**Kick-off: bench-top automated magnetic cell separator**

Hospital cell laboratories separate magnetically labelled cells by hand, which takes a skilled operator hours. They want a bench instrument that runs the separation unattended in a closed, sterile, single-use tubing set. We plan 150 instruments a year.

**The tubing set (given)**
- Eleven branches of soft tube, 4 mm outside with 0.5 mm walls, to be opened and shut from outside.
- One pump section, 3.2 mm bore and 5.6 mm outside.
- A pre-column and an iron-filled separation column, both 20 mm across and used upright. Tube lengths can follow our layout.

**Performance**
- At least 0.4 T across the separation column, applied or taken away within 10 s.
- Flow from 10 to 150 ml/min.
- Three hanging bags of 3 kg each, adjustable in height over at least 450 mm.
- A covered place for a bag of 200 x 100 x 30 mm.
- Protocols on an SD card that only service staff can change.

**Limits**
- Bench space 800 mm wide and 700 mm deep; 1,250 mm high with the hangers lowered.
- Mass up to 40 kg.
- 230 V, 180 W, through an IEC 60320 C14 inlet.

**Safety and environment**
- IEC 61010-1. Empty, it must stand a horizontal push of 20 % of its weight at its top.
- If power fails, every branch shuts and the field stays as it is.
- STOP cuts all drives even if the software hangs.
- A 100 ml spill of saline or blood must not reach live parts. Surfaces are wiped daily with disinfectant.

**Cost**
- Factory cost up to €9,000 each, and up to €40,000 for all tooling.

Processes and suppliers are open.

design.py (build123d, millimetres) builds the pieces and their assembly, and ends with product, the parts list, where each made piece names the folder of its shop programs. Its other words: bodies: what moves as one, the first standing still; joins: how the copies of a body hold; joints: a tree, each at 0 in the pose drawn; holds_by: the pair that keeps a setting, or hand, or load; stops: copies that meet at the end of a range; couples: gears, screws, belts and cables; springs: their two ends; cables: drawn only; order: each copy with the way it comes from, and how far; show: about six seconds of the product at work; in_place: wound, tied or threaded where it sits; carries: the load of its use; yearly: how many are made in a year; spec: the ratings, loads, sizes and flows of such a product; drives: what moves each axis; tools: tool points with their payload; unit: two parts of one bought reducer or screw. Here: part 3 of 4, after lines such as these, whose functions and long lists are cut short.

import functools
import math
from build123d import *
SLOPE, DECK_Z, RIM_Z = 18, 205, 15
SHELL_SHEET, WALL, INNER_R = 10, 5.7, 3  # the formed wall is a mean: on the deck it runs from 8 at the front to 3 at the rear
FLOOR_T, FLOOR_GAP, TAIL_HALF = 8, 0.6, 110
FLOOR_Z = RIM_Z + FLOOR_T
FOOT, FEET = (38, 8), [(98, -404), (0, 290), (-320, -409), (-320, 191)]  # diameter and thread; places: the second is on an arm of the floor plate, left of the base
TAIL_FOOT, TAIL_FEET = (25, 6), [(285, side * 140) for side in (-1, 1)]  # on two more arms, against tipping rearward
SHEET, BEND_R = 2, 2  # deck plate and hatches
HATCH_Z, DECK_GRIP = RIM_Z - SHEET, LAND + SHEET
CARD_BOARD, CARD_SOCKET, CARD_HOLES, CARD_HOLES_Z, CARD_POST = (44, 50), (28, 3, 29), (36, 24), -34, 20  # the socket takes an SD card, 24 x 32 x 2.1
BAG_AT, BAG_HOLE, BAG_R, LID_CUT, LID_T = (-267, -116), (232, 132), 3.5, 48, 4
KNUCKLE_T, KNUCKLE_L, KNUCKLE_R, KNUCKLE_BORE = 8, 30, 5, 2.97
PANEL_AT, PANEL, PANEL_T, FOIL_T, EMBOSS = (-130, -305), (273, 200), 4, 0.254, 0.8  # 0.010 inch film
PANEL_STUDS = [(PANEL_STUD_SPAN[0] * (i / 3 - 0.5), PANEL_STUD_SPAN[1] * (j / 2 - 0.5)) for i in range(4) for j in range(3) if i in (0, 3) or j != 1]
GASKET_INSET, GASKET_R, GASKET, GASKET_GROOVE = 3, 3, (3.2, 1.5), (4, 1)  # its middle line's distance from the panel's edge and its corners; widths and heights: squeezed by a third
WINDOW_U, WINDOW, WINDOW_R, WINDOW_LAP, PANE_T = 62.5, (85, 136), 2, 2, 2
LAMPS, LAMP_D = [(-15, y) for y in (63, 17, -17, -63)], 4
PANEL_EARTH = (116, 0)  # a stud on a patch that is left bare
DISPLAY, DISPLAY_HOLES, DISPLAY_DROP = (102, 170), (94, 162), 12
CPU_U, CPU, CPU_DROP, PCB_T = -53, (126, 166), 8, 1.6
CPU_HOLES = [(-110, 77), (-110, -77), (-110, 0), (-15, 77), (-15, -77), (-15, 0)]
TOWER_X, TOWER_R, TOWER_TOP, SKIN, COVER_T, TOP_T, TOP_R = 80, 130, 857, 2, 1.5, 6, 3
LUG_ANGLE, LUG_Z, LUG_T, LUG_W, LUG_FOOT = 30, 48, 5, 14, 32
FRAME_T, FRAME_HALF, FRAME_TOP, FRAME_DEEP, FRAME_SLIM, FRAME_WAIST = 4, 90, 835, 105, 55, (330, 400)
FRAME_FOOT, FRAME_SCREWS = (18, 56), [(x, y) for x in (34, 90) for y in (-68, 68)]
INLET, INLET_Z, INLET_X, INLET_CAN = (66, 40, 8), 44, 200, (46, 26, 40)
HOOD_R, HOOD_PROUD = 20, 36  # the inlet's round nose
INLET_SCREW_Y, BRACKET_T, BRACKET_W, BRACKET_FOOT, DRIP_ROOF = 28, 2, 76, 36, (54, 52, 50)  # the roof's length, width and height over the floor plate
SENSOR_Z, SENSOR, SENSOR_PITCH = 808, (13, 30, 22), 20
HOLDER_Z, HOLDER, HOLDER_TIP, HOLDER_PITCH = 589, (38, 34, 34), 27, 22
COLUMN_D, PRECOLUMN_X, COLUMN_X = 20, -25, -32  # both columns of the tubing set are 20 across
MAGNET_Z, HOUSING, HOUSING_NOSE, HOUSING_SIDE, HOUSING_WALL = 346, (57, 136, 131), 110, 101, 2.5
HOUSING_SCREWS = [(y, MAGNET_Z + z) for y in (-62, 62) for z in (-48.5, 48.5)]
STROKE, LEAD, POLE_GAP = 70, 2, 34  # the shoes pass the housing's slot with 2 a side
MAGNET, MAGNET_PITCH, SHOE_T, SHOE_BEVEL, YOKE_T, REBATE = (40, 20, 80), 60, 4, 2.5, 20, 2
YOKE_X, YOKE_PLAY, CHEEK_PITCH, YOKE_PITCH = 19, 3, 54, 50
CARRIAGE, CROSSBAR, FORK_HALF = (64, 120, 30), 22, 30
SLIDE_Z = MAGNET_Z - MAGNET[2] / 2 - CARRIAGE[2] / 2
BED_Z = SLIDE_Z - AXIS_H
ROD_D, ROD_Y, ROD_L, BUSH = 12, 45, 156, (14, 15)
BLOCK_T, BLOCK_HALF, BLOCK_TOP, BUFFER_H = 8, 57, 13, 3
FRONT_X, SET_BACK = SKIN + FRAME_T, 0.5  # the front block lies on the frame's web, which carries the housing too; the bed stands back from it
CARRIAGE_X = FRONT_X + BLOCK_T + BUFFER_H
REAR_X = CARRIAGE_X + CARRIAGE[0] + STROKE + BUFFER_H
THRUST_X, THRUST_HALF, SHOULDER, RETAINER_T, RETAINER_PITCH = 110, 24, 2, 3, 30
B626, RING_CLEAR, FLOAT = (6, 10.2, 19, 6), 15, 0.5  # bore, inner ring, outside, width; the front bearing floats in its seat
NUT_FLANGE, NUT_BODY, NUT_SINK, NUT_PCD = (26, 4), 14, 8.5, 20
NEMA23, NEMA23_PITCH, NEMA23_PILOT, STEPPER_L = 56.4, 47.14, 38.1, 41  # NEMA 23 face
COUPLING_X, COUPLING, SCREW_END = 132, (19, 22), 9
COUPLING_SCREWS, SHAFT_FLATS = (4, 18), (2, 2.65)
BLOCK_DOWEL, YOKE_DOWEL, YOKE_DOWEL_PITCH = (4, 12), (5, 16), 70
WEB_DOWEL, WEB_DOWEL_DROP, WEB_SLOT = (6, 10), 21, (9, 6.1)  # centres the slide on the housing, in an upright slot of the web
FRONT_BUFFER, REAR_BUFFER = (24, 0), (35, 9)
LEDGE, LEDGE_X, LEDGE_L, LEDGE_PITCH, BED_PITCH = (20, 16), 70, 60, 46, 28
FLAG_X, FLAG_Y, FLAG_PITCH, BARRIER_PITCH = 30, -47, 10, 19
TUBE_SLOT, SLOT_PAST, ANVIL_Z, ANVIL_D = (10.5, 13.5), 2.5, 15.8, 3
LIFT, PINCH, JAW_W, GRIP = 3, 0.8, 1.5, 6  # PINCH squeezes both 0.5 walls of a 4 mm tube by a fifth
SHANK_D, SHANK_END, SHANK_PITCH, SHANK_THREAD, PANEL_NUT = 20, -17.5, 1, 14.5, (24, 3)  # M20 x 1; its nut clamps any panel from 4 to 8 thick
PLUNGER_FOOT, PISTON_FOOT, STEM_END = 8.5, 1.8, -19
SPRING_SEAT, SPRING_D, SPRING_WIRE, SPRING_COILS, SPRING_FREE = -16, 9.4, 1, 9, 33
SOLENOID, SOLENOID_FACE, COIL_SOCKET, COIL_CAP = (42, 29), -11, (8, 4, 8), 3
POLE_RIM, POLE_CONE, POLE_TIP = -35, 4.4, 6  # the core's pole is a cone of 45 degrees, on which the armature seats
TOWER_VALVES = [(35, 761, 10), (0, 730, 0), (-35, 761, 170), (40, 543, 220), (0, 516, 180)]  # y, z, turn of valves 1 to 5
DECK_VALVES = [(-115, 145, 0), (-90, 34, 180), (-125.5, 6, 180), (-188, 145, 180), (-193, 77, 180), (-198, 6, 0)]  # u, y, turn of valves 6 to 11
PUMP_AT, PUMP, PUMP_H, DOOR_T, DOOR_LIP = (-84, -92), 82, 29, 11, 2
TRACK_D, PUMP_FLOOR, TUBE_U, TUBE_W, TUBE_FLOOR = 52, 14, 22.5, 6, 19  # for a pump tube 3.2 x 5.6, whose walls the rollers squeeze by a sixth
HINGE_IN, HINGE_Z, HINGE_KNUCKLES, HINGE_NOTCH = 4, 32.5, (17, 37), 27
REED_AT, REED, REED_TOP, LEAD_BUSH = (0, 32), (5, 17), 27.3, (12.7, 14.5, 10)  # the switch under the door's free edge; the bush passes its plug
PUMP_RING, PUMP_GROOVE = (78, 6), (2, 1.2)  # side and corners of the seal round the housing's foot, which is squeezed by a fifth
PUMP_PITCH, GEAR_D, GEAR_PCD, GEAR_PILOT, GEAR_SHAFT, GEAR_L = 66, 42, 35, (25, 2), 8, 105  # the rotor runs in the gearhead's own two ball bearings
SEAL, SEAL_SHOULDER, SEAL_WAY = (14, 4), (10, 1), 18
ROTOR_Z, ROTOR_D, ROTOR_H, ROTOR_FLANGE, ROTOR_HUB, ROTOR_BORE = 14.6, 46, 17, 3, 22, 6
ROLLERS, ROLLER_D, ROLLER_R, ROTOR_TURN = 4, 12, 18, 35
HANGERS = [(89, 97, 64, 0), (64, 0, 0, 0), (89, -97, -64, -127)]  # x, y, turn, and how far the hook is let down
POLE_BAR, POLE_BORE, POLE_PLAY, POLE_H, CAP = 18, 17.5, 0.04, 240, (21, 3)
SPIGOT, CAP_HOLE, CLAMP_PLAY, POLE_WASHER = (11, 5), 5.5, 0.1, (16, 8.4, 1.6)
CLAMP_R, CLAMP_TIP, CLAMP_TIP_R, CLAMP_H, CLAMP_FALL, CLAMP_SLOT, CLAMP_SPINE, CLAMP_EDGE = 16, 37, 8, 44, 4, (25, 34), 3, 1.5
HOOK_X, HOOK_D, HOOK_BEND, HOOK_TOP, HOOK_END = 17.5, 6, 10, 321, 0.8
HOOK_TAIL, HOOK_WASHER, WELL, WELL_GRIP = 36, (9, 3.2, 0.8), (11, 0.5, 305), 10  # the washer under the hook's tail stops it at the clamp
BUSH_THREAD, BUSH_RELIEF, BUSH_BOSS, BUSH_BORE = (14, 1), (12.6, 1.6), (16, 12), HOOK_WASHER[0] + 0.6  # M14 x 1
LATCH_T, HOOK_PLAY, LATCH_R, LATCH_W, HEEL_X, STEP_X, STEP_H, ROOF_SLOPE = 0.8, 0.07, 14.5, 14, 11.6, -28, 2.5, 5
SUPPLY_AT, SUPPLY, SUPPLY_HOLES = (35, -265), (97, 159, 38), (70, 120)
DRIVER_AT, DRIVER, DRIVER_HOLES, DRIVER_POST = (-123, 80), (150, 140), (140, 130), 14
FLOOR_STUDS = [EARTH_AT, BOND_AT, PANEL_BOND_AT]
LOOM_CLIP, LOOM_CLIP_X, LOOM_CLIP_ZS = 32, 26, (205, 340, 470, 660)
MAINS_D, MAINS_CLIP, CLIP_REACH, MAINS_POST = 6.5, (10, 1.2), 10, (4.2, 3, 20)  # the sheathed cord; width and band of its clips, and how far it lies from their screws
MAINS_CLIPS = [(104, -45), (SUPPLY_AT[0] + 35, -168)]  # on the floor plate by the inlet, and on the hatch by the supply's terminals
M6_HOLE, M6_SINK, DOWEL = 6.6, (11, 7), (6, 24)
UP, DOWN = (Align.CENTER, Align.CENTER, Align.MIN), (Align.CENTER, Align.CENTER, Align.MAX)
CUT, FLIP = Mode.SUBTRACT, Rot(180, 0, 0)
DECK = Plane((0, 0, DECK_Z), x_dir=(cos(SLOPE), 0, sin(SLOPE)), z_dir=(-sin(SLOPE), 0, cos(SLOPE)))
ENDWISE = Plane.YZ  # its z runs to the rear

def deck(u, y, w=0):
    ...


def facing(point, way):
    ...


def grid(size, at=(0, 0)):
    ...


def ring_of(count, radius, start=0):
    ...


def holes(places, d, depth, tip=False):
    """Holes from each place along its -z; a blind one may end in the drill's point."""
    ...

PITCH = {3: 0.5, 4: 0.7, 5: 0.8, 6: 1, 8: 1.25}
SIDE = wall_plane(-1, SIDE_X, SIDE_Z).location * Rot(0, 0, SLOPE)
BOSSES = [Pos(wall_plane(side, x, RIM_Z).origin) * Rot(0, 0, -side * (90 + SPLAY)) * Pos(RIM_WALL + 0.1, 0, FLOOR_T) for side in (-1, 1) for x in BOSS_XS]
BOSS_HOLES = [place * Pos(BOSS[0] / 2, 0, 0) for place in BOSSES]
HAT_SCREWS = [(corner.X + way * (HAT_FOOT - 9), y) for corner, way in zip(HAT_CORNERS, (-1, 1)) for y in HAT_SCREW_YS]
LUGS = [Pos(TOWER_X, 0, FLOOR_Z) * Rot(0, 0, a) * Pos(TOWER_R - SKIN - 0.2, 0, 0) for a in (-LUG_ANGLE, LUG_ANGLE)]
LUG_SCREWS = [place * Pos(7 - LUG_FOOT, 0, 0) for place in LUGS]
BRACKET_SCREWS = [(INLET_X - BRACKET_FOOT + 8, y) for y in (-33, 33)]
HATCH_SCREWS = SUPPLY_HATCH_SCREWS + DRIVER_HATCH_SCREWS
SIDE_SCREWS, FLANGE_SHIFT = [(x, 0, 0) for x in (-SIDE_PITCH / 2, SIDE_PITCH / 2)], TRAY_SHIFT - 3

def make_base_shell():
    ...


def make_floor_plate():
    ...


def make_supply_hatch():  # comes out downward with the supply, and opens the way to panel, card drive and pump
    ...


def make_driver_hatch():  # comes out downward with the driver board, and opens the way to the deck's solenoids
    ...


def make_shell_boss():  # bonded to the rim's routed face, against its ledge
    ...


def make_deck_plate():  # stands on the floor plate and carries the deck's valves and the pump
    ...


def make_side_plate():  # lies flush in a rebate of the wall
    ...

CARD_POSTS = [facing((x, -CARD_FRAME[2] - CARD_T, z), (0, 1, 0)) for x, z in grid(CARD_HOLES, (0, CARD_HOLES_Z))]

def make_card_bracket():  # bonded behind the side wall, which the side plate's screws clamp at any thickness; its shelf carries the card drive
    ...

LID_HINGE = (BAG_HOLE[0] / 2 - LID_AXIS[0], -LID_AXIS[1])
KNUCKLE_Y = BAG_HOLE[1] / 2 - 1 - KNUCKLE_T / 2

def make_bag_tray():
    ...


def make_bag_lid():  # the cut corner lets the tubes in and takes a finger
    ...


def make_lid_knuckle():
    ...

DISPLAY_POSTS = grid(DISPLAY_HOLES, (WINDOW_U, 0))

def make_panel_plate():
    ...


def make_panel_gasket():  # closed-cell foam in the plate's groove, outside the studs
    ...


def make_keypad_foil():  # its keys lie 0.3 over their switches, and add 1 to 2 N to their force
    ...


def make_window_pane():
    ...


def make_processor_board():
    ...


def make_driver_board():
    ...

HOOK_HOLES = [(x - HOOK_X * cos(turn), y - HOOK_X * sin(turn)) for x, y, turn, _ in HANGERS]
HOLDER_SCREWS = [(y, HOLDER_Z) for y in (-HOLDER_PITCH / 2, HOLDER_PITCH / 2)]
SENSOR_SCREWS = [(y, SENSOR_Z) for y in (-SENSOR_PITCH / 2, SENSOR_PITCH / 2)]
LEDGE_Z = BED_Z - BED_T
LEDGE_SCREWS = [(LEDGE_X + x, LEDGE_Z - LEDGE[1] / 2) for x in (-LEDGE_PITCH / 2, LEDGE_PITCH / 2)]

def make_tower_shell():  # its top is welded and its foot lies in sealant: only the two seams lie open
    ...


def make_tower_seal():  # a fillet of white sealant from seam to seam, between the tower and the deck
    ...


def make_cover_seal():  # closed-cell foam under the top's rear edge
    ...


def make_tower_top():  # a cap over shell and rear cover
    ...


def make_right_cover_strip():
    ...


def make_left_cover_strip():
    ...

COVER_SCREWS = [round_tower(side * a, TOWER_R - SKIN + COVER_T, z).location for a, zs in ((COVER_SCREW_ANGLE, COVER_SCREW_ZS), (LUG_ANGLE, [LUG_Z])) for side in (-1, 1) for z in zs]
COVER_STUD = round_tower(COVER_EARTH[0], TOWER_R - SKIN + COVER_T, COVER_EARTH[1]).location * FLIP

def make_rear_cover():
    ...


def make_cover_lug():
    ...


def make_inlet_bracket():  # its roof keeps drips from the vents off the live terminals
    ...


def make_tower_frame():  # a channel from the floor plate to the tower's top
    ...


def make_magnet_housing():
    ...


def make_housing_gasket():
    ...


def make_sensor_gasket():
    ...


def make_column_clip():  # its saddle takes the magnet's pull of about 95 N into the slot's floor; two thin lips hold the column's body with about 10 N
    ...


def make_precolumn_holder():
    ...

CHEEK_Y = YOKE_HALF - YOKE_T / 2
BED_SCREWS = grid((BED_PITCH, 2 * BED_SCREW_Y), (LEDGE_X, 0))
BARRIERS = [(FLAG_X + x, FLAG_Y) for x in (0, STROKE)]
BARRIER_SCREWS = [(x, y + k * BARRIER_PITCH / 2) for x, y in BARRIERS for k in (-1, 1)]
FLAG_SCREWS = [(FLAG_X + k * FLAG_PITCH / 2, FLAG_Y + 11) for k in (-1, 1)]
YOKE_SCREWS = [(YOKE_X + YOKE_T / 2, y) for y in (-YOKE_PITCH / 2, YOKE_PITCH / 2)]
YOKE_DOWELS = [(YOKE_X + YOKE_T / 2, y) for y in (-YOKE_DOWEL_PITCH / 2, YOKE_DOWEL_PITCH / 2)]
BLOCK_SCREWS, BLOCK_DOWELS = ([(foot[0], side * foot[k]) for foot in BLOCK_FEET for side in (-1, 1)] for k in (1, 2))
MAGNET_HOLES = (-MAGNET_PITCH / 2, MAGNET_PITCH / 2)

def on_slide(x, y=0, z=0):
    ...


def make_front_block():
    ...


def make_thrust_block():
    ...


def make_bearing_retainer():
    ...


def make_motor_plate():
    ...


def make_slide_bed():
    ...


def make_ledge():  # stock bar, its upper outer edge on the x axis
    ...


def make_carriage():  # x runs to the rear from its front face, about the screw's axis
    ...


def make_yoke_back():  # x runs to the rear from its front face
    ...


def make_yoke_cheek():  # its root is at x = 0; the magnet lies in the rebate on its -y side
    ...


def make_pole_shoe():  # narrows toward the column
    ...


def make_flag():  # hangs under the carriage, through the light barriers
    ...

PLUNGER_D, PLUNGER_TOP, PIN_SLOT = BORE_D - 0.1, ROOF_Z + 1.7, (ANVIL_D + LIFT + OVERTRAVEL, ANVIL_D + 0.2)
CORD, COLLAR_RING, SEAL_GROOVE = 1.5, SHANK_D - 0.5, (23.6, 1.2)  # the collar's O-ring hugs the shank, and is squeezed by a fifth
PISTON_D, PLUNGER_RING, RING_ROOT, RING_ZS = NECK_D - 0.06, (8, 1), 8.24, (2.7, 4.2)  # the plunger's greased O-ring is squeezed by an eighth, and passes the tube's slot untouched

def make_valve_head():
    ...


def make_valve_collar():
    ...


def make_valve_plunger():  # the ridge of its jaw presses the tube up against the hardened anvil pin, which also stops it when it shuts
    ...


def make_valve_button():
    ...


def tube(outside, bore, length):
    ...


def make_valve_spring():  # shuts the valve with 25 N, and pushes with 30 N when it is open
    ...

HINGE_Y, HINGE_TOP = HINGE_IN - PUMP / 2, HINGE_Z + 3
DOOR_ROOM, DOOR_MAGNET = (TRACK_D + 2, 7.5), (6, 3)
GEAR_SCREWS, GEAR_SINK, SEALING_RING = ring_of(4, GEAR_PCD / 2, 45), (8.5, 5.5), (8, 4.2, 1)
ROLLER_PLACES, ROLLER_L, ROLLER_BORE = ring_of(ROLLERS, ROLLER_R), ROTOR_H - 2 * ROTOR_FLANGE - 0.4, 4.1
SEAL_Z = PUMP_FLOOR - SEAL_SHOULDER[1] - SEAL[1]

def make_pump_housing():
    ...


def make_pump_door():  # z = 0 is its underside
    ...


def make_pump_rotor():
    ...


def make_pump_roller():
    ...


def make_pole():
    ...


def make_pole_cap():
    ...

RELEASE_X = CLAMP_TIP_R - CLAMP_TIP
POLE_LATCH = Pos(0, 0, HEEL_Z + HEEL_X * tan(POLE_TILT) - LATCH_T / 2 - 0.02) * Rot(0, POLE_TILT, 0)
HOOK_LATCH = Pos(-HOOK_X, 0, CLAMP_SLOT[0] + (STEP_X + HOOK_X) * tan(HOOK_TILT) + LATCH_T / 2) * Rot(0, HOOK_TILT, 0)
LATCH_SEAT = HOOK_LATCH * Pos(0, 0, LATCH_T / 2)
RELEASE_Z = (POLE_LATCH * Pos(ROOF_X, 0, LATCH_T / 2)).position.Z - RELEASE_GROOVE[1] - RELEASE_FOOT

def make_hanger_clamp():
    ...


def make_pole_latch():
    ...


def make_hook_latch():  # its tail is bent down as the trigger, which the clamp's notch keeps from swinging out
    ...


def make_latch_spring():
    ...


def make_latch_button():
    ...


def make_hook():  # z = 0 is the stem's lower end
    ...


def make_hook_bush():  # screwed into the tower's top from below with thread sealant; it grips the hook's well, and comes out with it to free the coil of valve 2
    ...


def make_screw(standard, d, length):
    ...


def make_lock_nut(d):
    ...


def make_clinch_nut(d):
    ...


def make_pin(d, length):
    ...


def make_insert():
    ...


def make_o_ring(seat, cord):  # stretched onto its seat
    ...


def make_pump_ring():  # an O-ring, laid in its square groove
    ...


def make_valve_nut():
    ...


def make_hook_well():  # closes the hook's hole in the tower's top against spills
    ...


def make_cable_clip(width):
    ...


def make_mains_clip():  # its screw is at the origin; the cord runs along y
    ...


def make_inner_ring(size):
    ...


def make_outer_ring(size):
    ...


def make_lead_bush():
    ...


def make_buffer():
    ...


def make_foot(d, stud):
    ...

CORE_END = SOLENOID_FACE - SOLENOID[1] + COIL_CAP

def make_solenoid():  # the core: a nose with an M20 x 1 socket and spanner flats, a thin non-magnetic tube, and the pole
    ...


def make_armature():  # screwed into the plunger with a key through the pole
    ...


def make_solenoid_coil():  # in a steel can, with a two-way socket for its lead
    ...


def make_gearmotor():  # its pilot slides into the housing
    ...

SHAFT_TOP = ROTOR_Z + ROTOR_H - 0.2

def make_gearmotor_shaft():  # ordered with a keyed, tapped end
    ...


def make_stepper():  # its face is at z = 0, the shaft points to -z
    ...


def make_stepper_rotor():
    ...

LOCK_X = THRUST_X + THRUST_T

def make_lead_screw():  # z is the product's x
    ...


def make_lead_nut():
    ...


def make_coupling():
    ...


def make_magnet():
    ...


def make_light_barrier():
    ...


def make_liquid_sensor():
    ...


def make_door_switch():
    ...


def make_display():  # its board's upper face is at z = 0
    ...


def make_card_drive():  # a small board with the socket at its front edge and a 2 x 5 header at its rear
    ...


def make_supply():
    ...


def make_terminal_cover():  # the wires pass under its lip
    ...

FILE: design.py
def make_mains_inlet():  # z points to the rear from the bracket, and y up; in its round hood lie socket IEC 60320 C14, fuse drawer and rocker, one over the other
    wide, high, flange = INLET
    with BuildPart() as inlet:
        with BuildSketch():
            RectangleRounded(wide, high, 2)
        extrude(amount=flange)
        with BuildSketch():
            RectangleRounded(*INLET_CAN[:2], 2)
        extrude(amount=-INLET_CAN[2])
        with BuildSketch(Plane.XZ.offset(-high / 2)):
            with Locations((0, HOOD_PROUD - HOOD_R)):
                Circle(HOOD_R)
                Rectangle(2 * HOOD_R, HOOD_R, align=(Align.CENTER, Align.MAX))
            with Locations((0, flange)):
                Rectangle(wide, wide, align=(Align.CENTER, Align.MAX), mode=CUT)
        extrude(amount=INLET_Z + high / 2 - RIM_Z)
        with BuildSketch(Plane.XY.offset(HOOD_PROUD)):
            with Locations((0, -15)):
                Polygon((-12, -8), (12, -8), (12, 3.5), (7.5, 8), (-7.5, 8), (-12, 3.5), align=None)
        extrude(amount=-20, mode=CUT)
        with Locations(*[(x, y, HOOD_PROUD - 20) for x, y in ((-7, -17), (7, -17), (0, -13))]):
            Box(2, 4, 12, align=UP)
        with Locations((0, 0, HOOD_PROUD)):
            Box(20, 7, 3, align=DOWN, mode=CUT)
        with Locations((0, 11, HOOD_PROUD)):
            Box(20, 11, 6, align=DOWN, mode=CUT)
        with Locations(Pos(0, 11, HOOD_PROUD - 5) * Rot(0, 10, 0)):
            Box(17, 9, 5)
        holes([Pos(0, 0, HOOD_PROUD - HOOD_R) * Rot(0, -45, 0) * Pos(0, 0, HOOD_R)], 4, 4)  # its screw's well
        holes([Pos(x, 0, 0) * FLIP for x in (-INLET_SCREW_Y, INLET_SCREW_Y)], 3, flange - 1)
    return inlet.part


def make_earth_lug():
    with BuildPart() as lug:
        with BuildSketch():
            Circle(4.5)
            Rectangle(15, 4, align=(Align.MIN, Align.CENTER))
            Circle(2.15, mode=CUT)
        extrude(amount=0.8)
        with Locations((9, 0, 0)):
            Box(6, 4, 4, align=(Align.MIN, Align.CENTER, Align.MIN))
    return lug.part


# ======== Places
VALVES = [*[Plane((0, y, z), x_dir=(0, 0, 1), z_dir=(-1, 0, 0)).location * Rot(0, 0, turn) for y, z, turn in TOWER_VALVES], *[deck(u, y) * Rot(0, 0, turn) for u, y, turn in DECK_VALVES]]
SOCKET_TURNS = [0, 0, -90, 0, 0, *[90] * len(DECK_VALVES)]  # the coils are turned so that their sockets point toward their leads
COILS = [place * Rot(0, 0, socket - valve[2]) for place, socket, valve in zip(VALVES, SOCKET_TURNS, TOWER_VALVES + DECK_VALVES)]
POLES = [Pos(x, y, TOWER_TOP) * Rot(0, 0, turn) for x, y, turn, _ in HANGERS]
ON_PANEL, ON_BAG, ON_PUMP, ON_CARD = deck(*PANEL_AT), deck(*BAG_AT), deck(*PUMP_AT), SIDE * Pos(0, 0, -WALL)
ON_ROTOR = ON_PUMP * Rot(0, 0, ROTOR_TURN)
ON_CPU = ON_PANEL * Pos(CPU_U, 0, PANEL_T - CPU_DROP - PCB_T)
ON_DISPLAY = ON_PANEL * Pos(WINDOW_U, 0, PANEL_T - DISPLAY_DROP)
DRIVER_Z = HATCH_Z + DRIVER_POST
REARWARD, FORWARD, UPWARD, DOWNWARD = (1, 0, 0), (-1, 0, 0), (0, 0, 1), (0, 0, -1)
EARTH_STUDS = [*[Pos(*at, FLOOR_Z) for at in FLOOR_STUDS], COVER_STUD * Pos(0, 0, COVER_T + 0.1), ON_PANEL * Pos(*PANEL_EARTH, 0) * FLIP]  # where their first lugs lie
EARTH_LUGS = [*[place * Rot(0, 0, turn) for place, turn in zip(EARTH_STUDS, (-90, 90, 0, 180, 90))], EARTH_STUDS[1] * Pos(0, 0, 0.8) * Rot(0, 0, 180)]
MAINS_POSTS = [Pos(*at, z) * Rot(0, 0, turn) for at, z, turn in zip(MAINS_CLIPS, (RIM_Z, HATCH_Z), (0, 180))]
VALVE_GRIPS = [*[GRIP] * len(TOWER_VALVES), *[DECK_GRIP] * len(DECK_VALVES)]
HOOKS = [place * Pos(-HOOK_X, 0, hanger[3] - HOOK_TAIL) for place, hanger in zip(POLES, HANGERS)]
SCREW_BEARINGS = [FRONT_X + BLOCK_T - B626[3], THRUST_X + SHOULDER, THRUST_X + SHOULDER + B626[3]]

if __name__ == "__main__":
    cap, button_head, flat_head = (functools.partial(make_screw, standard) for standard in ("ISO4762", "ISO7380", "ISO10642"))
    insert, foot, boss, lug, knuckle, ledge, buffer, barrier = make_insert(), make_foot(*FOOT), make_shell_boss(), make_cover_lug(), make_lid_knuckle(), make_ledge(), make_buffer(), make_light_barrier()
    cheek, magnet, shoe, roller, earth_lug = make_yoke_cheek(), make_magnet(), make_pole_shoe(), make_pump_roller(), make_earth_lug()
    head, collar, plunger, button, spring = make_valve_head(), make_valve_collar(), make_valve_plunger(), make_valve_button(), make_valve_spring()
    collar_ring, plunger_ring, solenoid, armature = make_o_ring(SHANK_D, CORD), make_o_ring(RING_ROOT, PLUNGER_RING[1]), make_solenoid(), make_armature()
    valve_nut, hook_well, tail_foot, coil = make_valve_nut(), make_hook_well(), make_foot(*TAIL_FOOT), make_solenoid_coil()
    latch_button, hook_washer, mains_clip, mains_post = make_latch_button(), tube(*HOOK_WASHER), make_mains_clip(), tube(*MAINS_POST)
    pole, pole_cap, clamp, hook, hook_bush = make_pole(), make_pole_cap(), make_hanger_clamp(), make_hook(), make_hook_bush()
    pole_latch, hook_latch, latch_spring, loom_clip = make_pole_latch(), make_hook_latch(), make_latch_spring(), make_cable_clip(LOOM_CLIP)
    driver_post, display_post, cpu_post, card_post = (tube(4.2, 3, length) for length in (DRIVER_POST, DISPLAY_DROP, CPU_DROP, CARD_POST))
    m4_washer, pole_washer, sealing_ring, bush = tube(9, 4.3, 0.8), tube(*POLE_WASHER), tube(*SEALING_RING), tube(BUSH[0], ROD_D + 0.05, BUSH[1])
    inner_626, outer_626 = make_inner_ring(B626), make_outer_ring(B626)
    assembly = Compound(children=[
        Pos(0, 0, RIM_Z) * make_floor_plate(),  # Floor plate-1
        *[Pos(x, y, RIM_Z) * foot for x, y in FEET],  # Foot
        *[Pos(x, y, RIM_Z) * tail_foot for x, y in TAIL_FEET],  # Tail foot
        Pos(0, 0, HATCH_Z) * make_supply_hatch(),  # Supply hatch-1
        Pos(*SUPPLY_AT, RIM_Z) * make_supply(),  # Power supply-1
        Pos(*SUPPLY_AT, RIM_Z) * make_terminal_cover(),  # Terminal cover-1
        *[Pos(x, y, HATCH_Z) * FLIP * button_head(3, 6) for x, y in grid(SUPPLY_HOLES, SUPPLY_AT)],  # Supply screw
        Pos(0, 0, HATCH_Z) * make_driver_hatch(),  # Driver hatch-1
        *[Pos(x, y, HATCH_Z) * driver_post for x, y in grid(DRIVER_HOLES, DRIVER_AT)],  # Driver standoff
        Pos(*DRIVER_AT, DRIVER_Z) * make_driver_board(),  # Driver board-1
        *[Pos(x, y, DRIVER_Z + PCB_T) * button_head(3, 6) for x, y in grid(DRIVER_HOLES, DRIVER_AT)],  # Driver screw
        *[Pos(x, y, HATCH_Z) * FLIP * button_head(4, 8) for x, y in HATCH_SCREWS],  # Hatch screw
        *[Pos(x, y, RIM_Z) * make_pin(4, 16) for x, y in FLOOR_STUDS],  # Earth stud
        COVER_STUD * make_pin(4, 10),  # Cover stud-1
        EARTH_STUDS[4] * Pos(0, 0, -PANEL_T) * make_pin(4, 12),  # Panel earth stud-1
        *[place * earth_lug for place in EARTH_LUGS],  # Earth lug
        *[place * Pos(0, 0, 0.8 * lugs) * make_lock_nut(4) for place, lugs in zip(EARTH_STUDS, (1, 2, 1, 1, 1))],  # Earth nut
        *[place * mains_post for place in MAINS_POSTS],  # Mains standoff
        *[place * Pos(0, 0, MAINS_POST[2]) * mains_clip for place in MAINS_POSTS],  # Mains clip
        *[place * Pos(0, 0, MAINS_POST[2] + 2 * MAINS_CLIP[1]) * button_head(3, 8) for place in MAINS_POSTS],  # Mains clip screw
        Pos(INLET_X, 0, FLOOR_Z) * make_inlet_bracket(),  # Inlet bracket-1
        Pos(INLET_X, 0, INLET_Z) * ENDWISE.location * make_mains_inlet(),  # Mains inlet-1
        *[facing((INLET_X - BRACKET_T, y, INLET_Z), FORWARD) * button_head(3, 8) for y in (-INLET_SCREW_Y, INLET_SCREW_Y)],  # Inlet screw
        *[place * lug for place in LUGS],  # Cover lug
        *[Pos(x, y, FLOOR_Z + BRACKET_T) * button_head(4, 10) for x, y in BRACKET_SCREWS],  # Bracket screw
        *[place * Pos(0, 0, LUG_T) * button_head(4, 12) for place in LUG_SCREWS],  # Lug screw

        Pos(0, 0, 0) * make_base_shell(),  # Base shell-1
        *[place * boss for place in BOSSES],  # Shell boss
        *[place * FLIP * insert for place in BOSS_HOLES],  # Shell insert
        *[place * Pos(0, 0, -FLOOR_T) * FLIP * button_head(4, 16) for place in BOSS_HOLES],  # Shell screw

        Pos(0, 0, 0) * make_deck_plate(),  # Deck plate-1
        *[Pos(x, y, FLOOR_Z + SHEET) * make_clinch_nut(5) for x, y in HAT_SCREWS],  # Deck plate nut
        *[Pos(x, y, RIM_Z) * FLIP * button_head(5, 12) for x, y in HAT_SCREWS],  # Deck plate screw
        ON_CARD * make_card_bracket(),  # Card bracket-1
        ON_CARD * make_card_drive(),  # Card drive-1
        *[ON_CARD * place * card_post for place in CARD_POSTS],  # Card standoff
        *[ON_CARD * place * Pos(0, 0, CARD_POST + PCB_T) * button_head(3, 6) for place in CARD_POSTS],  # Card drive screw
        SIDE * make_side_plate(),  # Side plate-1
        *[SIDE * Pos(p) * flat_head(4, 12) for p in SIDE_SCREWS],  # Side plate screw

        ON_BAG * make_bag_tray(),  # Bag tray-1
        ON_BAG * make_bag_lid(),  # Bag lid-1
        *[ON_BAG * Pos(LID_HINGE[0], y, LID_HINGE[1]) * Rot(90, 0, 0) * knuckle for y in (-KNUCKLE_Y, KNUCKLE_Y)],  # Lid knuckle
        *[ON_BAG * facing((LID_HINGE[0], side * (KNUCKLE_Y - KNUCKLE_T / 2), LID_HINGE[1]), (0, side, 0)) * make_pin(3, 16) for side in (-1, 1)],  # Lid pin

        ON_PANEL * make_panel_plate(),  # Panel plate-1
        ON_PANEL * Pos(0, 0, GASKET_GROOVE[1] - GASKET[1]) * make_panel_gasket(),  # Panel gasket-1
        ON_PANEL * Pos(0, 0, PANEL_T) * make_keypad_foil(),  # Keypad foil-1
        ON_PANEL * Pos(WINDOW_U, 0, PANEL_T - PANE_T) * make_window_pane(),  # Window pane-1
        *[ON_PANEL * Pos(*p, PANEL_T + FOIL_T - 7) * make_pin(LAMP_D, 7) for p in LAMPS],  # Light pipe
        *[ON_PANEL * Pos(*p, PANEL_T) * FLIP * make_pin(4, 20) for p in PANEL_STUDS],  # Panel stud
        *[ON_PANEL * Pos(*p, -WALL) * FLIP * m4_washer for p in PANEL_STUDS],  # Panel washer
        *[ON_PANEL * Pos(*p, -WALL - 0.8) * FLIP * make_lock_nut(4) for p in PANEL_STUDS],  # Panel nut
        *[ON_PANEL * Pos(*p, PANEL_T) * FLIP * cpu_post for p in CPU_HOLES],  # Processor standoff
        ON_CPU * make_processor_board(),  # Processor board-1
        *[ON_CPU * Pos(u - CPU_U, y, 0) * FLIP * button_head(3, 6) for u, y in CPU_HOLES],  # Processor screw
        *[ON_PANEL * Pos(*p, PANEL_T) * FLIP * display_post for p in DISPLAY_POSTS],  # Display standoff
        ON_DISPLAY * make_display(),  # Display-1
        *[ON_DISPLAY * Pos(*p, -PCB_T) * FLIP * button_head(3, 6) for p in grid(DISPLAY_HOLES)],  # Display screw

        ON_PUMP * make_pump_housing(),  # Pump housing-1
        ON_PUMP * Pos(0, 0, PUMP_GROOVE[1] / 2) * make_pump_ring(),  # Pump O-ring-1
        *[ON_PUMP * Pos(*p, -DECK_GRIP) * FLIP * cap(4, 16) for p in grid((PUMP_PITCH, PUMP_PITCH))],  # Pump screw
        ON_PUMP * make_gearmotor(),  # Pump gearmotor-1
        ON_ROTOR * make_gearmotor_shaft(),  # Pump shaft-1
        *[ON_PUMP * Pos(*p, PUMP_FLOOR - GEAR_SINK[1]) * sealing_ring for p in GEAR_SCREWS],  # Sealing ring
        *[ON_PUMP * Pos(*p, PUMP_FLOOR - GEAR_SINK[1] + SEALING_RING[2]) * cap(4, 16) for p in GEAR_SCREWS],  # Gearmotor screw
        ON_PUMP * Pos(0, 0, SEAL_Z) * tube(SEAL[0], GEAR_SHAFT, SEAL[1]),  # Pump seal-1
        ON_ROTOR * Pos(0, 0, ROTOR_Z) * make_pump_rotor(),  # Pump rotor-1
        *[ON_ROTOR * Pos(*p, ROTOR_Z + (ROTOR_H - ROLLER_L) / 2) * roller for p in ROLLER_PLACES],  # Pump roller
        *[ON_ROTOR * Pos(*p, ROTOR_Z + 0.5) * make_pin(4, 16) for p in ROLLER_PLACES],  # Roller pin
        ON_ROTOR * Pos(0, 0, ROTOR_Z + ROTOR_H) * tube(9, 3.2, 0.8),  # Rotor washer-1
        ON_ROTOR * Pos(0, 0, ROTOR_Z + ROTOR_H + 0.8) * cap(3, 8),  # Rotor screw-1
        ON_PUMP * Pos(0, 0, PUMP_H) * make_pump_door(),  # Pump door-1
        ON_PUMP * Pos(*REED_AT, PUMP_H + 0.2) * make_pin(*DOOR_MAGNET),  # Door magnet-1
        *[ON_PUMP * facing((side * (HINGE_KNUCKLES[1] - 30), HINGE_Y, HINGE_Z), (side, 0, 0)) * make_pin(3, 30) for side in (-1, 1)],  # Door pin
        ON_PUMP * Pos(*REED_AT, REED_TOP - REED[1]) * make_door_switch(),  # Door switch-1
        ON_PUMP * Pos(*REED_AT, -DECK_GRIP) * make_lead_bush(),  # Lead bush-1

        Pos(0, 0, 0) * make_tower_frame(),  # Tower frame-1
        *[Pos(x, y, FLOOR_Z + FRAME_T) * make_clinch_nut(6) for x, y in FRAME_SCREWS],  # Frame nut
        *[Pos(x, y, RIM_Z) * FLIP * button_head(6, 16) for x, y in FRAME_SCREWS],  # Frame screw
        *[Pos(LOOM_CLIP_X, FRAME_HALF - FRAME_T, z) * Rot(90, 0, 0) * loom_clip for z in LOOM_CLIP_ZS],  # Loom clip
        Pos(0, 0, 0) * make_tower_shell(),  # Tower shell-1
        Pos(0, 0, TOWER_TOP) * make_tower_top(),  # Tower top-1
        Pos(0, 0, 0) * make_tower_seal(),  # Tower seal-1
        Pos(0, 0, TOWER_TOP - TOP_T) * make_cover_seal(),  # Cover seal-1
        Pos(0, 0, 0) * make_right_cover_strip(),  # Right cover strip-1
        Pos(0, 0, 0) * make_left_cover_strip(),  # Left cover strip-1
        Pos(0, 0, 0) * make_rear_cover(),  # Rear cover-1
        *[place * button_head(4, 6) for place in COVER_SCREWS],  # Cover screw
        Pos(0, 0, MAGNET_Z) * make_magnet_housing(),  # Magnet housing-1
        Pos(0, 0, MAGNET_Z) * ENDWISE.location * make_housing_gasket(),  # Housing gasket-1
        Pos(COLUMN_X, 0, MAGNET_Z) * make_column_clip(),  # Column clip-1
        *[facing((0, y, z), REARWARD) * insert for y, z in HOUSING_SCREWS],  # Housing insert
        *[facing((GRIP, y, z), REARWARD) * flat_head(4, 12) for y, z in HOUSING_SCREWS],  # Housing screw
        Pos(0, 0, HOLDER_Z) * make_precolumn_holder(),  # Pre-column holder-1
        *[facing((0, y, z), REARWARD) * insert for y, z in HOLDER_SCREWS],  # Holder insert
        *[facing((GRIP, y, z), REARWARD) * button_head(4, 12) for y, z in HOLDER_SCREWS],  # Holder screw
        Pos(0, 0, SENSOR_Z) * make_liquid_sensor(),  # Liquid sensor-1
        Pos(0, 0, SENSOR_Z) * ENDWISE.location * make_sensor_gasket(),  # Sensor gasket-1
        *[facing((GRIP, y, z), REARWARD) * cap(3, 12) for y, z in SENSOR_SCREWS],  # Sensor screw

        *[Pos(LEDGE_X, side * (FRAME_HALF - FRAME_T), LEDGE_Z) * Rot(0, 0, 90 + 90 * side) * ledge for side in (-1, 1)],  # Ledge
        *[facing((x, side * FRAME_HALF, z), (0, side, 0)) * button_head(5, 12) for side in (-1, 1) for x, z in LEDGE_SCREWS],  # Ledge screw
        Pos(0, 0, BED_Z) * make_slide_bed(),  # Slide bed-1
        *[Pos(x, y, BED_Z) * cap(5, 16) for x, y in BED_SCREWS],  # Bed screw
        on_slide(FRONT_X) * make_front_block(),  # Front block-1
        on_slide(THRUST_X) * make_thrust_block(),  # Thrust block-1
        on_slide(REAR_X) * make_motor_plate(),  # Motor plate-1
        *[Pos(x, y, LEDGE_Z) * FLIP * cap(4, 14) for x, y in BLOCK_SCREWS],  # Block screw
        *[Pos(x, y, LEDGE_Z) * make_pin(*BLOCK_DOWEL) for x, y in BLOCK_DOWELS],  # Block dowel
        on_slide(SKIN + SET_BACK, 0, -WEB_DOWEL_DROP) * make_pin(*WEB_DOWEL),  # Web dowel-1
        *[on_slide(FRONT_X, y) * make_pin(ROD_D, ROD_L) for y in (-ROD_Y, ROD_Y)],  # Guide rod
        *[facing((x + BLOCK_T / 2, side * (ROD_Y + ROD_D / 2 + 6), SLIDE_Z), (0, side, 0)) * make_screw("ISO4026", 4, 6) for x in (FRONT_X, REAR_X) for side in (-1, 1)],  # Rod set screw
        *[facing((x, side * y, SLIDE_Z + z), way) * buffer for x, (y, z), way in ((FRONT_X + BLOCK_T, FRONT_BUFFER, FORWARD), (REAR_X, REAR_BUFFER, REARWARD)) for side in (-1, 1)],  # Buffer
        *[on_slide(x) * outer_626 for x in SCREW_BEARINGS],  # Screw bearing outer
        *[on_slide(x) * inner_626 for x in SCREW_BEARINGS],  # Screw bearing inner
        on_slide(LOCK_X) * make_bearing_retainer(),  # Bearing retainer-1
        *[on_slide(LOCK_X + RETAINER_T, y) * cap(4, 12) for y in (-RETAINER_PITCH / 2, RETAINER_PITCH / 2)],  # Retainer screw
        on_slide(0) * make_lead_screw(),  # Lead screw-1
        on_slide(LOCK_X) * make_lock_nut(6),  # Screw lock nut-1
        on_slide(COUPLING_X) * make_coupling(),  # Coupling-1
        *[facing((COUPLING_X + x, 0, SLIDE_Z + flat + 6), UPWARD) * make_screw("ISO4026", 4, 6) for x, flat in zip(COUPLING_SCREWS, SHAFT_FLATS)],  # Coupling screw
        on_slide(REAR_X + BLOCK_T) * make_stepper(),  # Stepper-1
        on_slide(REAR_X + BLOCK_T) * make_stepper_rotor(),  # Stepper rotor-1
        *[on_slide(REAR_X + BLOCK_T + 5, y, z) * cap(4, 12) for y, z in grid((NEMA23_PITCH, NEMA23_PITCH))],  # Stepper screw
        *[Pos(x, y, BED_Z) * barrier for x, y in BARRIERS],  # Light barrier
        *[Pos(x, y, BED_Z + 3) * button_head(3, 8) for x, y in BARRIER_SCREWS],  # Barrier screw
        Pos(CARRIAGE_X, 0, SLIDE_Z) * make_carriage(),  # Carriage-1
        *[on_slide(CARRIAGE_X + x, y) * bush for x in (0, CARRIAGE[0] - BUSH[1]) for y in (-ROD_Y, ROD_Y)],  # Carriage bush
        on_slide(CARRIAGE_X + NUT_SINK) * make_lead_nut(),  # Lead nut-1
        *[on_slide(CARRIAGE_X + NUT_SINK - NUT_FLANGE[1], y, z) * FLIP * cap(3, 12) for y, z in ring_of(2, NUT_PCD / 2)],  # Nut screw
        Pos(FLAG_X, FLAG_Y, SLIDE_Z - CARRIAGE[2] / 2) * make_flag(),  # Flag-1
        *[Pos(x, y, SLIDE_Z - CARRIAGE[2] / 2 - 1) * FLIP * button_head(3, 6) for x, y in FLAG_SCREWS],  # Flag screw
        Pos(YOKE_X, 0, MAGNET_Z) * make_yoke_back(),  # Yoke back-1
        *[Pos(x, y, SLIDE_Z - CARRIAGE[2] / 2 + M6_SINK[1]) * FLIP * cap(6, 35) for x, y in YOKE_SCREWS],  # Yoke screw
        *[Pos(x, y, SLIDE_Z + (CARRIAGE[2] - YOKE_DOWEL[1]) / 2) * make_pin(*YOKE_DOWEL) for x, y in YOKE_DOWELS],  # Yoke dowel
        *[Pos(YOKE_X, side * CHEEK_Y, MAGNET_Z) * Rot(90 - 90 * side, 0, 0) * cheek for side in (-1, 1)],  # Yoke cheek
        *[facing((YOKE_X + YOKE_T - M6_SINK[1], y, MAGNET_Z + z), REARWARD) * cap(6, 25) for y, z in grid((2 * CHEEK_Y, CHEEK_PITCH))],  # Cheek screw
        *[facing((YOKE_X + 1 - DOWEL[1] / 2, y, MAGNET_Z), REARWARD) * make_pin(*DOWEL) for y in (-CHEEK_Y, CHEEK_Y)],  # Cheek dowel
        *[Pos(COLUMN_X, side * (POLE_GAP / 2 + SHOE_T + MAGNET[1] / 2), MAGNET_Z) * magnet for side in (-1, 1)],  # Magnet
        *[Pos(COLUMN_X, side * (POLE_GAP / 2 + SHOE_T), MAGNET_Z) * Rot(90 * side, 0, 0) * shoe for side in (-1, 1)],  # Pole shoe
        *[facing((COLUMN_X, side * POLE_GAP / 2, MAGNET_Z + z), (0, -side, 0)) * flat_head(4, 35) for side in (-1, 1) for z in MAGNET_HOLES],  # Shoe screw

        *[place * head for place in VALVES],  # Valve head
        *[place * collar for place in VALVES],  # Valve collar
        *[place * Pos(0, 0, SEAL_GROOVE[1] / 2) * collar_ring for place in VALVES],  # Collar O-ring
        *[place * plunger for place in VALVES],  # Valve plunger
        *[place * Pos(0, 0, sum(RING_ZS) / 2) * plunger_ring for place in VALVES],  # Plunger O-ring
        *[place * Pos(0, 0, PLUNGER_TOP) * button for place in VALVES],  # Valve button
        *[place * Pos(0, 0, SPRING_SEAT) * spring for place in VALVES],  # Valve spring
        *[place * facing((0, -12, ANVIL_Z), (0, 1, 0)) * make_pin(ANVIL_D, 24) for place in VALVES],  # Anvil pin
        *[place * Pos(0, 0, -grip) * valve_nut for place, grip in zip(VALVES, VALVE_GRIPS)],  # Valve nut
        *[place * solenoid for place in VALVES],  # Solenoid
        *[place * armature for place in VALVES],  # Armature
        *[place * coil for place in COILS],  # Solenoid coil
        *[place * Pos(0, 0, CORE_END - COIL_CAP) * FLIP * flat_head(4, 8) for place in VALVES],  # Coil screw

        *[place * pole for place in POLES],  # Pole
        *[place * Pos(0, 0, -TOP_T) * FLIP * pole_washer for place in POLES],  # Pole washer
        *[place * Pos(0, 0, -TOP_T - POLE_WASHER[2]) * FLIP * cap(8, 20) for place in POLES],  # Pole screw
        *[place * Pos(0, 0, POLE_H) * pole_cap for place in POLES],  # Pole cap
        *[place * Pos(0, 0, POLE_H + CAP[1]) * button_head(5, 12) for place in POLES],  # Cap screw
        *[place * Pos(-HOOK_X, 0, -TOP_T) * hook_bush for place in POLES],  # Hook bush
        *[place * Pos(-HOOK_X, 0, WELL_GRIP - BUSH_BOSS[1] - TOP_T) * hook_well for place in POLES],  # Hook well
        *[place * clamp for place in POLES],  # Hanger clamp
        *[place * POLE_LATCH * pole_latch for place in POLES],  # Pole latch
        *[place * HOOK_LATCH * hook_latch for place in POLES],  # Hook latch
        *[place * LATCH_SEAT * latch_spring for place in POLES],  # Latch spring
        *[place * Pos(RELEASE_X, 0, RELEASE_Z) * latch_button for place in POLES],  # Latch button
        *[place * hook for place in HOOKS],  # Hook
        *[place * FLIP * hook_washer for place in HOOKS],  # Hook washer
        *[place * FLIP * Pos(0, 0, HOOK_WASHER[2]) * button_head(3, 6) for place in HOOKS],  # Hook screw
    ])


# ======== The product
def named(piece, *numbers):
    return [f"{piece}-{n}" for n in numbers]


def all_of(piece, count):
    return named(piece, *range(1, count + 1))


def point(place, *local):
    return [round(v, 3) for v in (place * Pos(*(local or (0, 0, 0)))).position]


def way_of(place, *local):
    return [round(v, 6) for v in (place * Pos(*(local or (0, 0, 1)))).position - place.position]


def put(copies, way=None, travel=30):
    return {"put": [copies] if isinstance(copies, str) else copies, **({"from": list(way), "travel": travel} if way else {})}


def group(name, *steps):
    return {"group": name, "steps": list(steps)}


def made(name, material, finish, **more):
    return {name: {"folder": name.lower().replace(" ", "_").replace("-", ""), "material": material, "finish": finish, **more}}


def bought(name, what, finish=None, **more):
    return {name: {"bought": what, **({"finish": finish} if finish else {}), **more}}


def thread(male, d, start, end, pitch=None):
    return {"male": male, "d": d, "pitch": pitch or PITCH[d], "from": list(start), "to": list(end)}


SHEET_AL, BAR_AL, ACETAL, STEEL = "aluminium 5052-H32", "aluminium 6061-T6", "acetal (POM)", "mild steel S235"
GALVANISED, SPRING_STRIP = "galvanised steel DX51D", "stainless spring steel 301"
WHITE, NAVY, BLACK = "#f1f1ee paint", "#14245c paint", "#15161b plastic"
SOLENOID_NAME = "pull solenoid core with 16 mm cone armature and M20 x 1 socket, for a slip-on coil, 55 N at 3 mm"
COIL_NAME = "slip-on solenoid coil 42 x 29, 24 V, 7.7 ohms, 3.5 W held, pulsed at 3 A for 0.1 s, with two-way socket"
GEARMOTOR_NAME = "DC gear motor 42 mm, 24 V 30 W, 15:1, 200 rpm, with encoder; output shaft in two ball bearings, 180 N radial at 25 from the face"
SUPPLY_NAME = "enclosed medical power supply 100-240 V to 24 V 6.3 A 150 W, with terminal cover"
STEPPER_NAME = "stepper motor NEMA 23 x 41, 24 V 1.5 A, 0.55 N m"
SCREW_SET = "lead screw Tr10x2 with machined ends and bronze flange nut"
PIECES = [
    made("Floor plate", SHEET_AL, "aluminium"), made("Base shell", "ABS V0", WHITE), made("Shell boss", "ABS", "white plastic"), made("Deck plate", GALVANISED, "zinc steel"),
    made("Supply hatch", GALVANISED, "zinc steel"), made("Driver hatch", GALVANISED, "zinc steel"),
    made("Card bracket", SHEET_AL, "aluminium"), made("Side plate", SHEET_AL, WHITE), made("Inlet bracket", GALVANISED, "zinc steel"), made("Cover lug", SHEET_AL, "aluminium"),
    made("Bag tray", "ABS", "#14245c plastic"), made("Bag lid", "ABS", WHITE), made("Lid knuckle", "ABS", "white plastic"),
    made("Panel plate", SHEET_AL, "#1c2036 paint"), made("Keypad foil", "PC", "#2c3f6b plastic", flexible=True), made("Window pane", "acrylic", "clear"),
    made("Panel gasket", "foam", "black foam"), made("Cover seal", "foam", "black foam"), made("Housing gasket", "foam", "black foam"), made("Sensor gasket", "foam", "black foam"), made("Column clip", "PA12", "#14245c plastic"),
    made("Processor board", "FR4", "green plastic"), made("Driver board", "FR4", "green plastic"),
    made("Pump housing", BAR_AL, NAVY), made("Pump rotor", BAR_AL, "aluminium"), made("Pump roller", ACETAL, "white plastic"), made("Pump door", "acrylic", "clear"),
    made("Tower frame", SHEET_AL, "aluminium"), made("Tower shell", SHEET_AL, WHITE), made("Tower top", SHEET_AL, WHITE, threads=[thread(False, BUSH_THREAD[0], (x, y, -TOP_T), (x, y, 0), BUSH_THREAD[1]) for x, y in HOOK_HOLES]),
    made("Right cover strip", SHEET_AL, WHITE), made("Left cover strip", SHEET_AL, WHITE),
    made("Rear cover", SHEET_AL, WHITE), made("Magnet housing", "ABS", NAVY), made("Pre-column holder", "PA12", "#22252d plastic"),
    made("Ledge", "aluminium 6063-T6", "aluminium"), made("Slide bed", SHEET_AL, "aluminium"), made("Front block", BAR_AL, "aluminium"), made("Thrust block", BAR_AL, "aluminium"), made("Motor plate", BAR_AL, "aluminium"),
    made("Bearing retainer", SHEET_AL, "aluminium"), made("Carriage", BAR_AL, "aluminium"), made("Flag", SHEET_AL, "aluminium"),
    made("Yoke back", STEEL, "nickel"), made("Yoke cheek", STEEL, "nickel"), made("Pole shoe", STEEL, "nickel"),
    made("Valve head", BAR_AL, "aluminium", threads=[thread(True, SHANK_D, (0, 0, SHANK_END), (0, 0, SHANK_END + SHANK_THREAD), SHANK_PITCH)]), made("Valve collar", ACETAL, BLACK), made("Valve plunger", "stainless steel 303", "stainless steel"),
    made("Valve button", ACETAL, "#4aa6cf plastic"), made("Valve spring", "stainless steel 304", "stainless steel"),
    made("Pole", "stainless steel 303", "stainless steel"), made("Pole cap", ACETAL, BLACK), made("Hanger clamp", ACETAL, BLACK), made("Latch button", ACETAL, BLACK),
    made("Hook bush", ACETAL, BLACK, threads=[thread(True, BUSH_THREAD[0], (0, 0, BUSH_RELIEF[1]), (0, 0, TOP_T - 0.2), BUSH_THREAD[1])]),
    made("Pole latch", SPRING_STRIP, "blackened steel"), made("Hook latch", SPRING_STRIP, "blackened steel"), made("Latch spring", "stainless steel 304", "stainless steel"), made("Hook", "stainless steel 304", "stainless steel"),
    *[bought(name, what) for name, what in {
        "Supply screw": "ISO7380 M3x6", "Hatch screw": "ISO7380 M4x8", "Driver standoff": "STANDOFF M3x14", "Driver screw": "ISO7380 M3x6", "Earth stud": "STUD M4x16", "Earth nut": "ISO10511 M4", "Inlet screw": "ISO7380 M3x8",
        "Bracket screw": "ISO7380 M4x10", "Lug screw": "ISO7380 M4x12", "Shell insert": "INSERT M4x8", "Shell screw": "ISO7380 M4x16", "Deck plate nut": "CLINCH M5", "Deck plate screw": "ISO7380 M5x12",
        "Mains standoff": "STANDOFF M3x20", "Mains clip screw": "ISO7380 M3x8", "Panel earth stud": "STUD M4x12", "Card standoff": "STANDOFF M3x20",
        "Card drive screw": "ISO7380 M3x6", "Side plate screw": "ISO10642 M4x12", "Panel stud": "STUD M4x20", "Panel washer": "ISO7089 M4", "Panel nut": "ISO10511 M4",
        "Processor standoff": "STANDOFF M3x8", "Processor screw": "ISO7380 M3x6", "Display standoff": "STANDOFF M3x12", "Display screw": "ISO7380 M3x6",
        "Pump screw": "ISO4762 M4x16", "Gearmotor screw": "ISO4762 M4x16", "Roller pin": "ISO2338 4x16",
        "Rotor screw": "ISO4762 M3x8", "Door magnet": "MAGNET 6x3", "Door pin": "ISO2338 3x30", "Frame nut": "CLINCH M6", "Frame screw": "ISO7380 M6x16", "Cover screw": "ISO7380 M4x6",
        "Housing insert": "INSERT M4x8", "Housing screw": "ISO10642 M4x12", "Holder insert": "INSERT M4x8", "Holder screw": "ISO7380 M4x12", "Sensor screw": "ISO4762 M3x12",
        "Ledge screw": "ISO7380 M5x12", "Bed screw": "ISO4762 M5x16", "Block screw": "ISO4762 M4x14", "Rod set screw": "ISO4026 M4x6", "Coupling screw": "ISO4026 M4x6", "Buffer": "FOOT 8x3",
        "Screw bearing outer": "BEARING 626", "Screw bearing inner": "BEARING 626", "Retainer screw": "ISO4762 M4x12", "Screw lock nut": "ISO7040 M6", "Stepper screw": "ISO4762 M4x12",
        "Barrier screw": "ISO7380 M3x8", "Nut screw": "ISO4762 M3x12", "Flag screw": "ISO7380 M3x6", "Yoke screw": "ISO4762 M6x35", "Cheek screw": "ISO4762 M6x25", "Cheek dowel": "ISO2338 6x24", "Shoe screw": "ISO10642 M4x35",
        "Block dowel": "ISO2338 4x12", "Web dowel": "ISO2338 6x10", "Yoke dowel": "ISO2338 5x16", "Coil screw": "ISO10642 M4x8", "Pole washer": "ISO7089 M8", "Hook screw": "ISO7380 M3x6",
        "Collar O-ring": f"ORING {COLLAR_RING}x{CORD}", "Plunger O-ring": f"ORING {PLUNGER_RING[0]}x{PLUNGER_RING[1]}", "Pole screw": "ISO4762 M8x20", "Cap screw": "ISO7380 M5x12"}.items()],
    bought("Cover stud", "STUD M4x10", WHITE), bought("Lid pin", "half-length grooved pin ISO 8741 3 x 16", "stainless steel", material="stainless steel 303"),
    bought("Hook washer", "wide washer ISO 7093 M3", "stainless steel", material="stainless steel 304"), bought("Sealing ring", "sealing ring DIN 7603 A 4 x 8", "aluminium", material="aluminium 1050-H14"),
    bought("Valve nut", "panel nut M20 x 1, 24 across flats, 3 thick", "nickel", material="brass C360", threads=[thread(False, SHANK_D, (0, 0, 0), (0, 0, -PANEL_NUT[1]), SHANK_PITCH)]),
    bought("Anvil pin", "hardened stainless dowel pin ISO 8734 C1 3 x 24", "stainless steel", material="stainless steel 420"),
    bought("Hook well", "closed-end sheath tube 11 x 0.5 x 305", "stainless steel", material="stainless steel 304"),
    bought("Pump O-ring", "O-ring 94 x 1.5", "black rubber", material="rubber EPDM"), bought("Tower seal", "white polyurethane sealant", "#f1f1ee plastic", material="TPU"),
    bought("Loom clip", "self-adhesive cable clip 32 wide", "white plastic", material="PA6"), bought("Mains clip", "P-clip for a 6.5 cord, screwed with M3", "white plastic", material="PA6"),
    bought("Foot", "machine foot 38 x 15 with M8 stud", "black rubber", material="rubber", grams=35, threads=[thread(True, FOOT[1], (0, 0, 0), (0, 0, FLOOR_T))]),
    bought("Tail foot", "machine foot 25 x 15 with M6 stud", "black rubber", material="rubber", grams=15, threads=[thread(True, TAIL_FOOT[1], (0, 0, 0), (0, 0, FLOOR_T))]),
    bought("Power supply", SUPPLY_NAME, "aluminium", grams=630, threads=[thread(False, 3, (*p, 0), (*p, 5)) for p in grid(SUPPLY_HOLES)]), bought("Terminal cover", SUPPLY_NAME, "clear", material="PC"),
    bought("Mains inlet", "hooded IEC 60320 C14 inlet 250 V with two-pole switch, two T4A fuses 5 x 20 and medical filter", BLACK, grams=110,
           threads=[thread(False, 3, (x, 0, 0), (x, 0, INLET[2] - 1)) for x in (-INLET_SCREW_Y, INLET_SCREW_Y)]),
    bought("Earth lug", "ring terminal M4 for 1.5 mm2", "brass", material="brass", grams=1),
    bought("Card drive", "SD card socket module, SPI, 5 V with level shifter and card-detect switch, 2 x 5 header", "green plastic", grams=12),
    bought("Display", "graphic LCD module 240 x 128, 5 V, with its own negative supply", "#7f8b89 plastic", grams=210), bought("Light pipe", "light pipe 4 x 7", "#c9ccd2 plastic", material="acrylic", grams=0.1),
    bought("Pump gearmotor", GEARMOTOR_NAME, "steel", grams=560, threads=[thread(False, 4, (*p, 0), (*p, -9)) for p in GEAR_SCREWS]),
    bought("Pump shaft", GEARMOTOR_NAME, "steel", grams=21, threads=[thread(False, 3, (0, 0, SHAFT_TOP), (0, 0, SHAFT_TOP - 10))]),
    bought("Pump seal", "radial shaft lip seal 8 x 14 x 4", "black rubber", material="rubber NBR", grams=1), bought("Rotor washer", "wide washer ISO 7093 M3", "stainless steel", material="stainless steel 304"),
    bought("Lead bush", "push-in cable bush for a 12.7 hole", BLACK, material="PA6"), bought("Door switch", "cylindrical reed switch 5 x 17, 24 V 0.5 A, pulls in at 4.5 mT and drops out at 2.5, with leads and plug", BLACK, grams=2),
    bought("Liquid sensor", "ultrasonic liquid sensor for 4 mm tube, 5 V, with a three-way socket in its back", "#1b1c20 plastic", grams=18, threads=[thread(False, 3, (0, y, 0), (-8, y, 0)) for y, _ in SENSOR_SCREWS]),
    bought("Guide rod", "hardened and ground stainless shaft 12 f7 x 156", "steel", material="stainless steel 420"), bought("Carriage bush", "PTFE-lined wrapped bush ISO 3547 12 x 14 x 15", "bronze", material="phosphor bronze"),
    bought("Lead screw", SCREW_SET, "steel", material="stainless steel 304", threads=[thread(True, 6, (0, 0, LOCK_X - 1), (0, 0, COUPLING_X - 0.5))]), bought("Lead nut", SCREW_SET, "bronze", material="phosphor bronze"),
    bought("Coupling", "beam coupling 19 x 22, bores 5 and 6.35, with relieved middle", "aluminium", grams=14, threads=[thread(False, 4, (0, COUPLING[0] / 2, z), (0, 2, z)) for z in COUPLING_SCREWS]),
    bought("Stepper", STEPPER_NAME, "black paint", grams=360), bought("Stepper rotor", STEPPER_NAME, "steel", grams=110),

    bought("Light barrier", "slotted light barrier 5 V with leads and plug", BLACK, grams=3), bought("Magnet", "neodymium block magnet N45 80 x 40 x 20 with two 4.5 holes, nickel plated, supplied unmagnetised", "nickel", grams=480),
    bought("Solenoid", SOLENOID_NAME, "zinc steel", grams=37,
           threads=[thread(False, SHANK_D, (0, 0, SOLENOID_FACE), (0, 0, SHANK_END), SHANK_PITCH), thread(False, 4, (0, 0, CORE_END), (0, 0, POLE_RIM + POLE_CONE))]),
    bought("Armature", SOLENOID_NAME, "steel", grams=18, threads=[thread(True, 4, (0, 0, STEM_END), (0, 0, STEM_END + 7))]), bought("Solenoid coil", COIL_NAME, "zinc steel", grams=190),
]

OUT, IN, RIGHT, LEFT = way_of(DECK.location), way_of(DECK.location, 0, 0, -1), (0, -1, 0), (0, 1, 0)
UPHILL, DOWNHILL = way_of(DECK.location, 1, 0, 0), way_of(DECK.location, -1, 0, 0)
VALVE_NUMBERS, HANGER_NUMBERS, ROLLER_NUMBERS = range(1, len(VALVES) + 1), range(1, len(POLES) + 1), range(1, ROLLERS + 1)


def cartridge(n):
    """Built on the bench, where a fixture holds the plunger down and square while the pin is pressed in."""
    out, back = way_of(VALVES[n - 1]), way_of(VALVES[n - 1], 0, 0, -1)
    return group(f"valve {n}", put(f"Valve head-{n}"), put(f"Valve spring-{n}", out, 50),
                 group(f"plunger {n}", put(f"Valve plunger-{n}"), put(f"Plunger O-ring-{n}", back, 25)), put(f"@plunger {n}", out, 50),
                 put(f"Anvil pin-{n}", way_of(VALVES[n - 1], 0, 1, 0), 26), put(f"Valve button-{n}", out, 10), put(f"Valve collar-{n}", back, 25), put(f"Collar O-ring-{n}", back, 25))


def valve_steps(numbers):
    """The cartridges go in from outside; their nuts, then their solenoids' cores and coils follow from behind."""
    out, back = way_of(VALVES[numbers[0] - 1]), way_of(VALVES[numbers[0] - 1], 0, 0, -1)
    return [*[step for n in numbers for step in (cartridge(n), put(f"@valve {n}", out))], put(named("Valve nut", *numbers), back, 15),
            *[put([f"Solenoid-{n}", f"Armature-{n}"], back, 15) for n in numbers], put(named("Solenoid coil", *numbers), back), put(named("Coil screw", *numbers), back, 15)]


def clamp_steps(n, place):
    """On the bench: the hook's latch goes into the slot from the nose, the other and the spring from the side, and the hook with its stop keeps them there."""
    nose, side = {**put(f"Hook latch-{n}"), "path": [[0, 0, STEP_H], way_of(place, -CLAMP_TIP, 0, 0)]}, way_of(place, 0, 1, 0)
    return [group(f"clamp {n}", put(f"Hanger clamp-{n}"), nose, put(f"Latch button-{n}", UPWARD, 15), put(f"Pole latch-{n}", side), put(f"Latch spring-{n}", side),
                  put(f"Hook-{n}", UPWARD, 220), put(f"Hook washer-{n}", DOWNWARD), put(f"Hook screw-{n}", DOWNWARD)), put(f"@clamp {n}", UPWARD, POLE_H + 10)]


def bearing(name, n):
    return [f"{name} outer-{n}", f"{name} inner-{n}"]


FLOOR_STEPS = [
    put("Floor plate-1"), put([*all_of("Earth stud", len(FLOOR_STUDS)), "Mains standoff-1"], DOWNWARD), put([*all_of("Foot", len(FEET)), *all_of("Tail foot", len(TAIL_FEET))], DOWNWARD),
    put(named("Earth lug", 1, 2), UPWARD), put("Earth lug-6", UPWARD), put(named("Earth nut", 1, 2), UPWARD), put("Mains clip-1", UPWARD), put("Mains clip screw-1", UPWARD),
    group("inlet", put("Inlet bracket-1"), put("Mains inlet-1", REARWARD, 50), put(all_of("Inlet screw", 2), FORWARD)), put("@inlet", UPWARD),
    put(all_of("Cover lug", 2), UPWARD, 60), put([*all_of("Bracket screw", 2), *all_of("Lug screw", 2)], UPWARD)]
HATCH_STEPS = [
    group("supply", put("Supply hatch-1"), put("Mains standoff-2", DOWNWARD), put(["Power supply-1", "Terminal cover-1"], UPWARD), put(all_of("Supply screw", 4), DOWNWARD),
          put("Mains clip-2", UPWARD), put("Mains clip screw-2", UPWARD)), put("@supply", DOWNWARD, 50),
    group("driver", put("Driver hatch-1"), put(all_of("Driver standoff", 4), DOWNWARD), put("Driver board-1", UPWARD), put(all_of("Driver screw", 4), UPWARD)), put("@driver", DOWNWARD, 50),
    put(all_of("Hatch screw", len(HATCH_SCREWS)), DOWNWARD)]
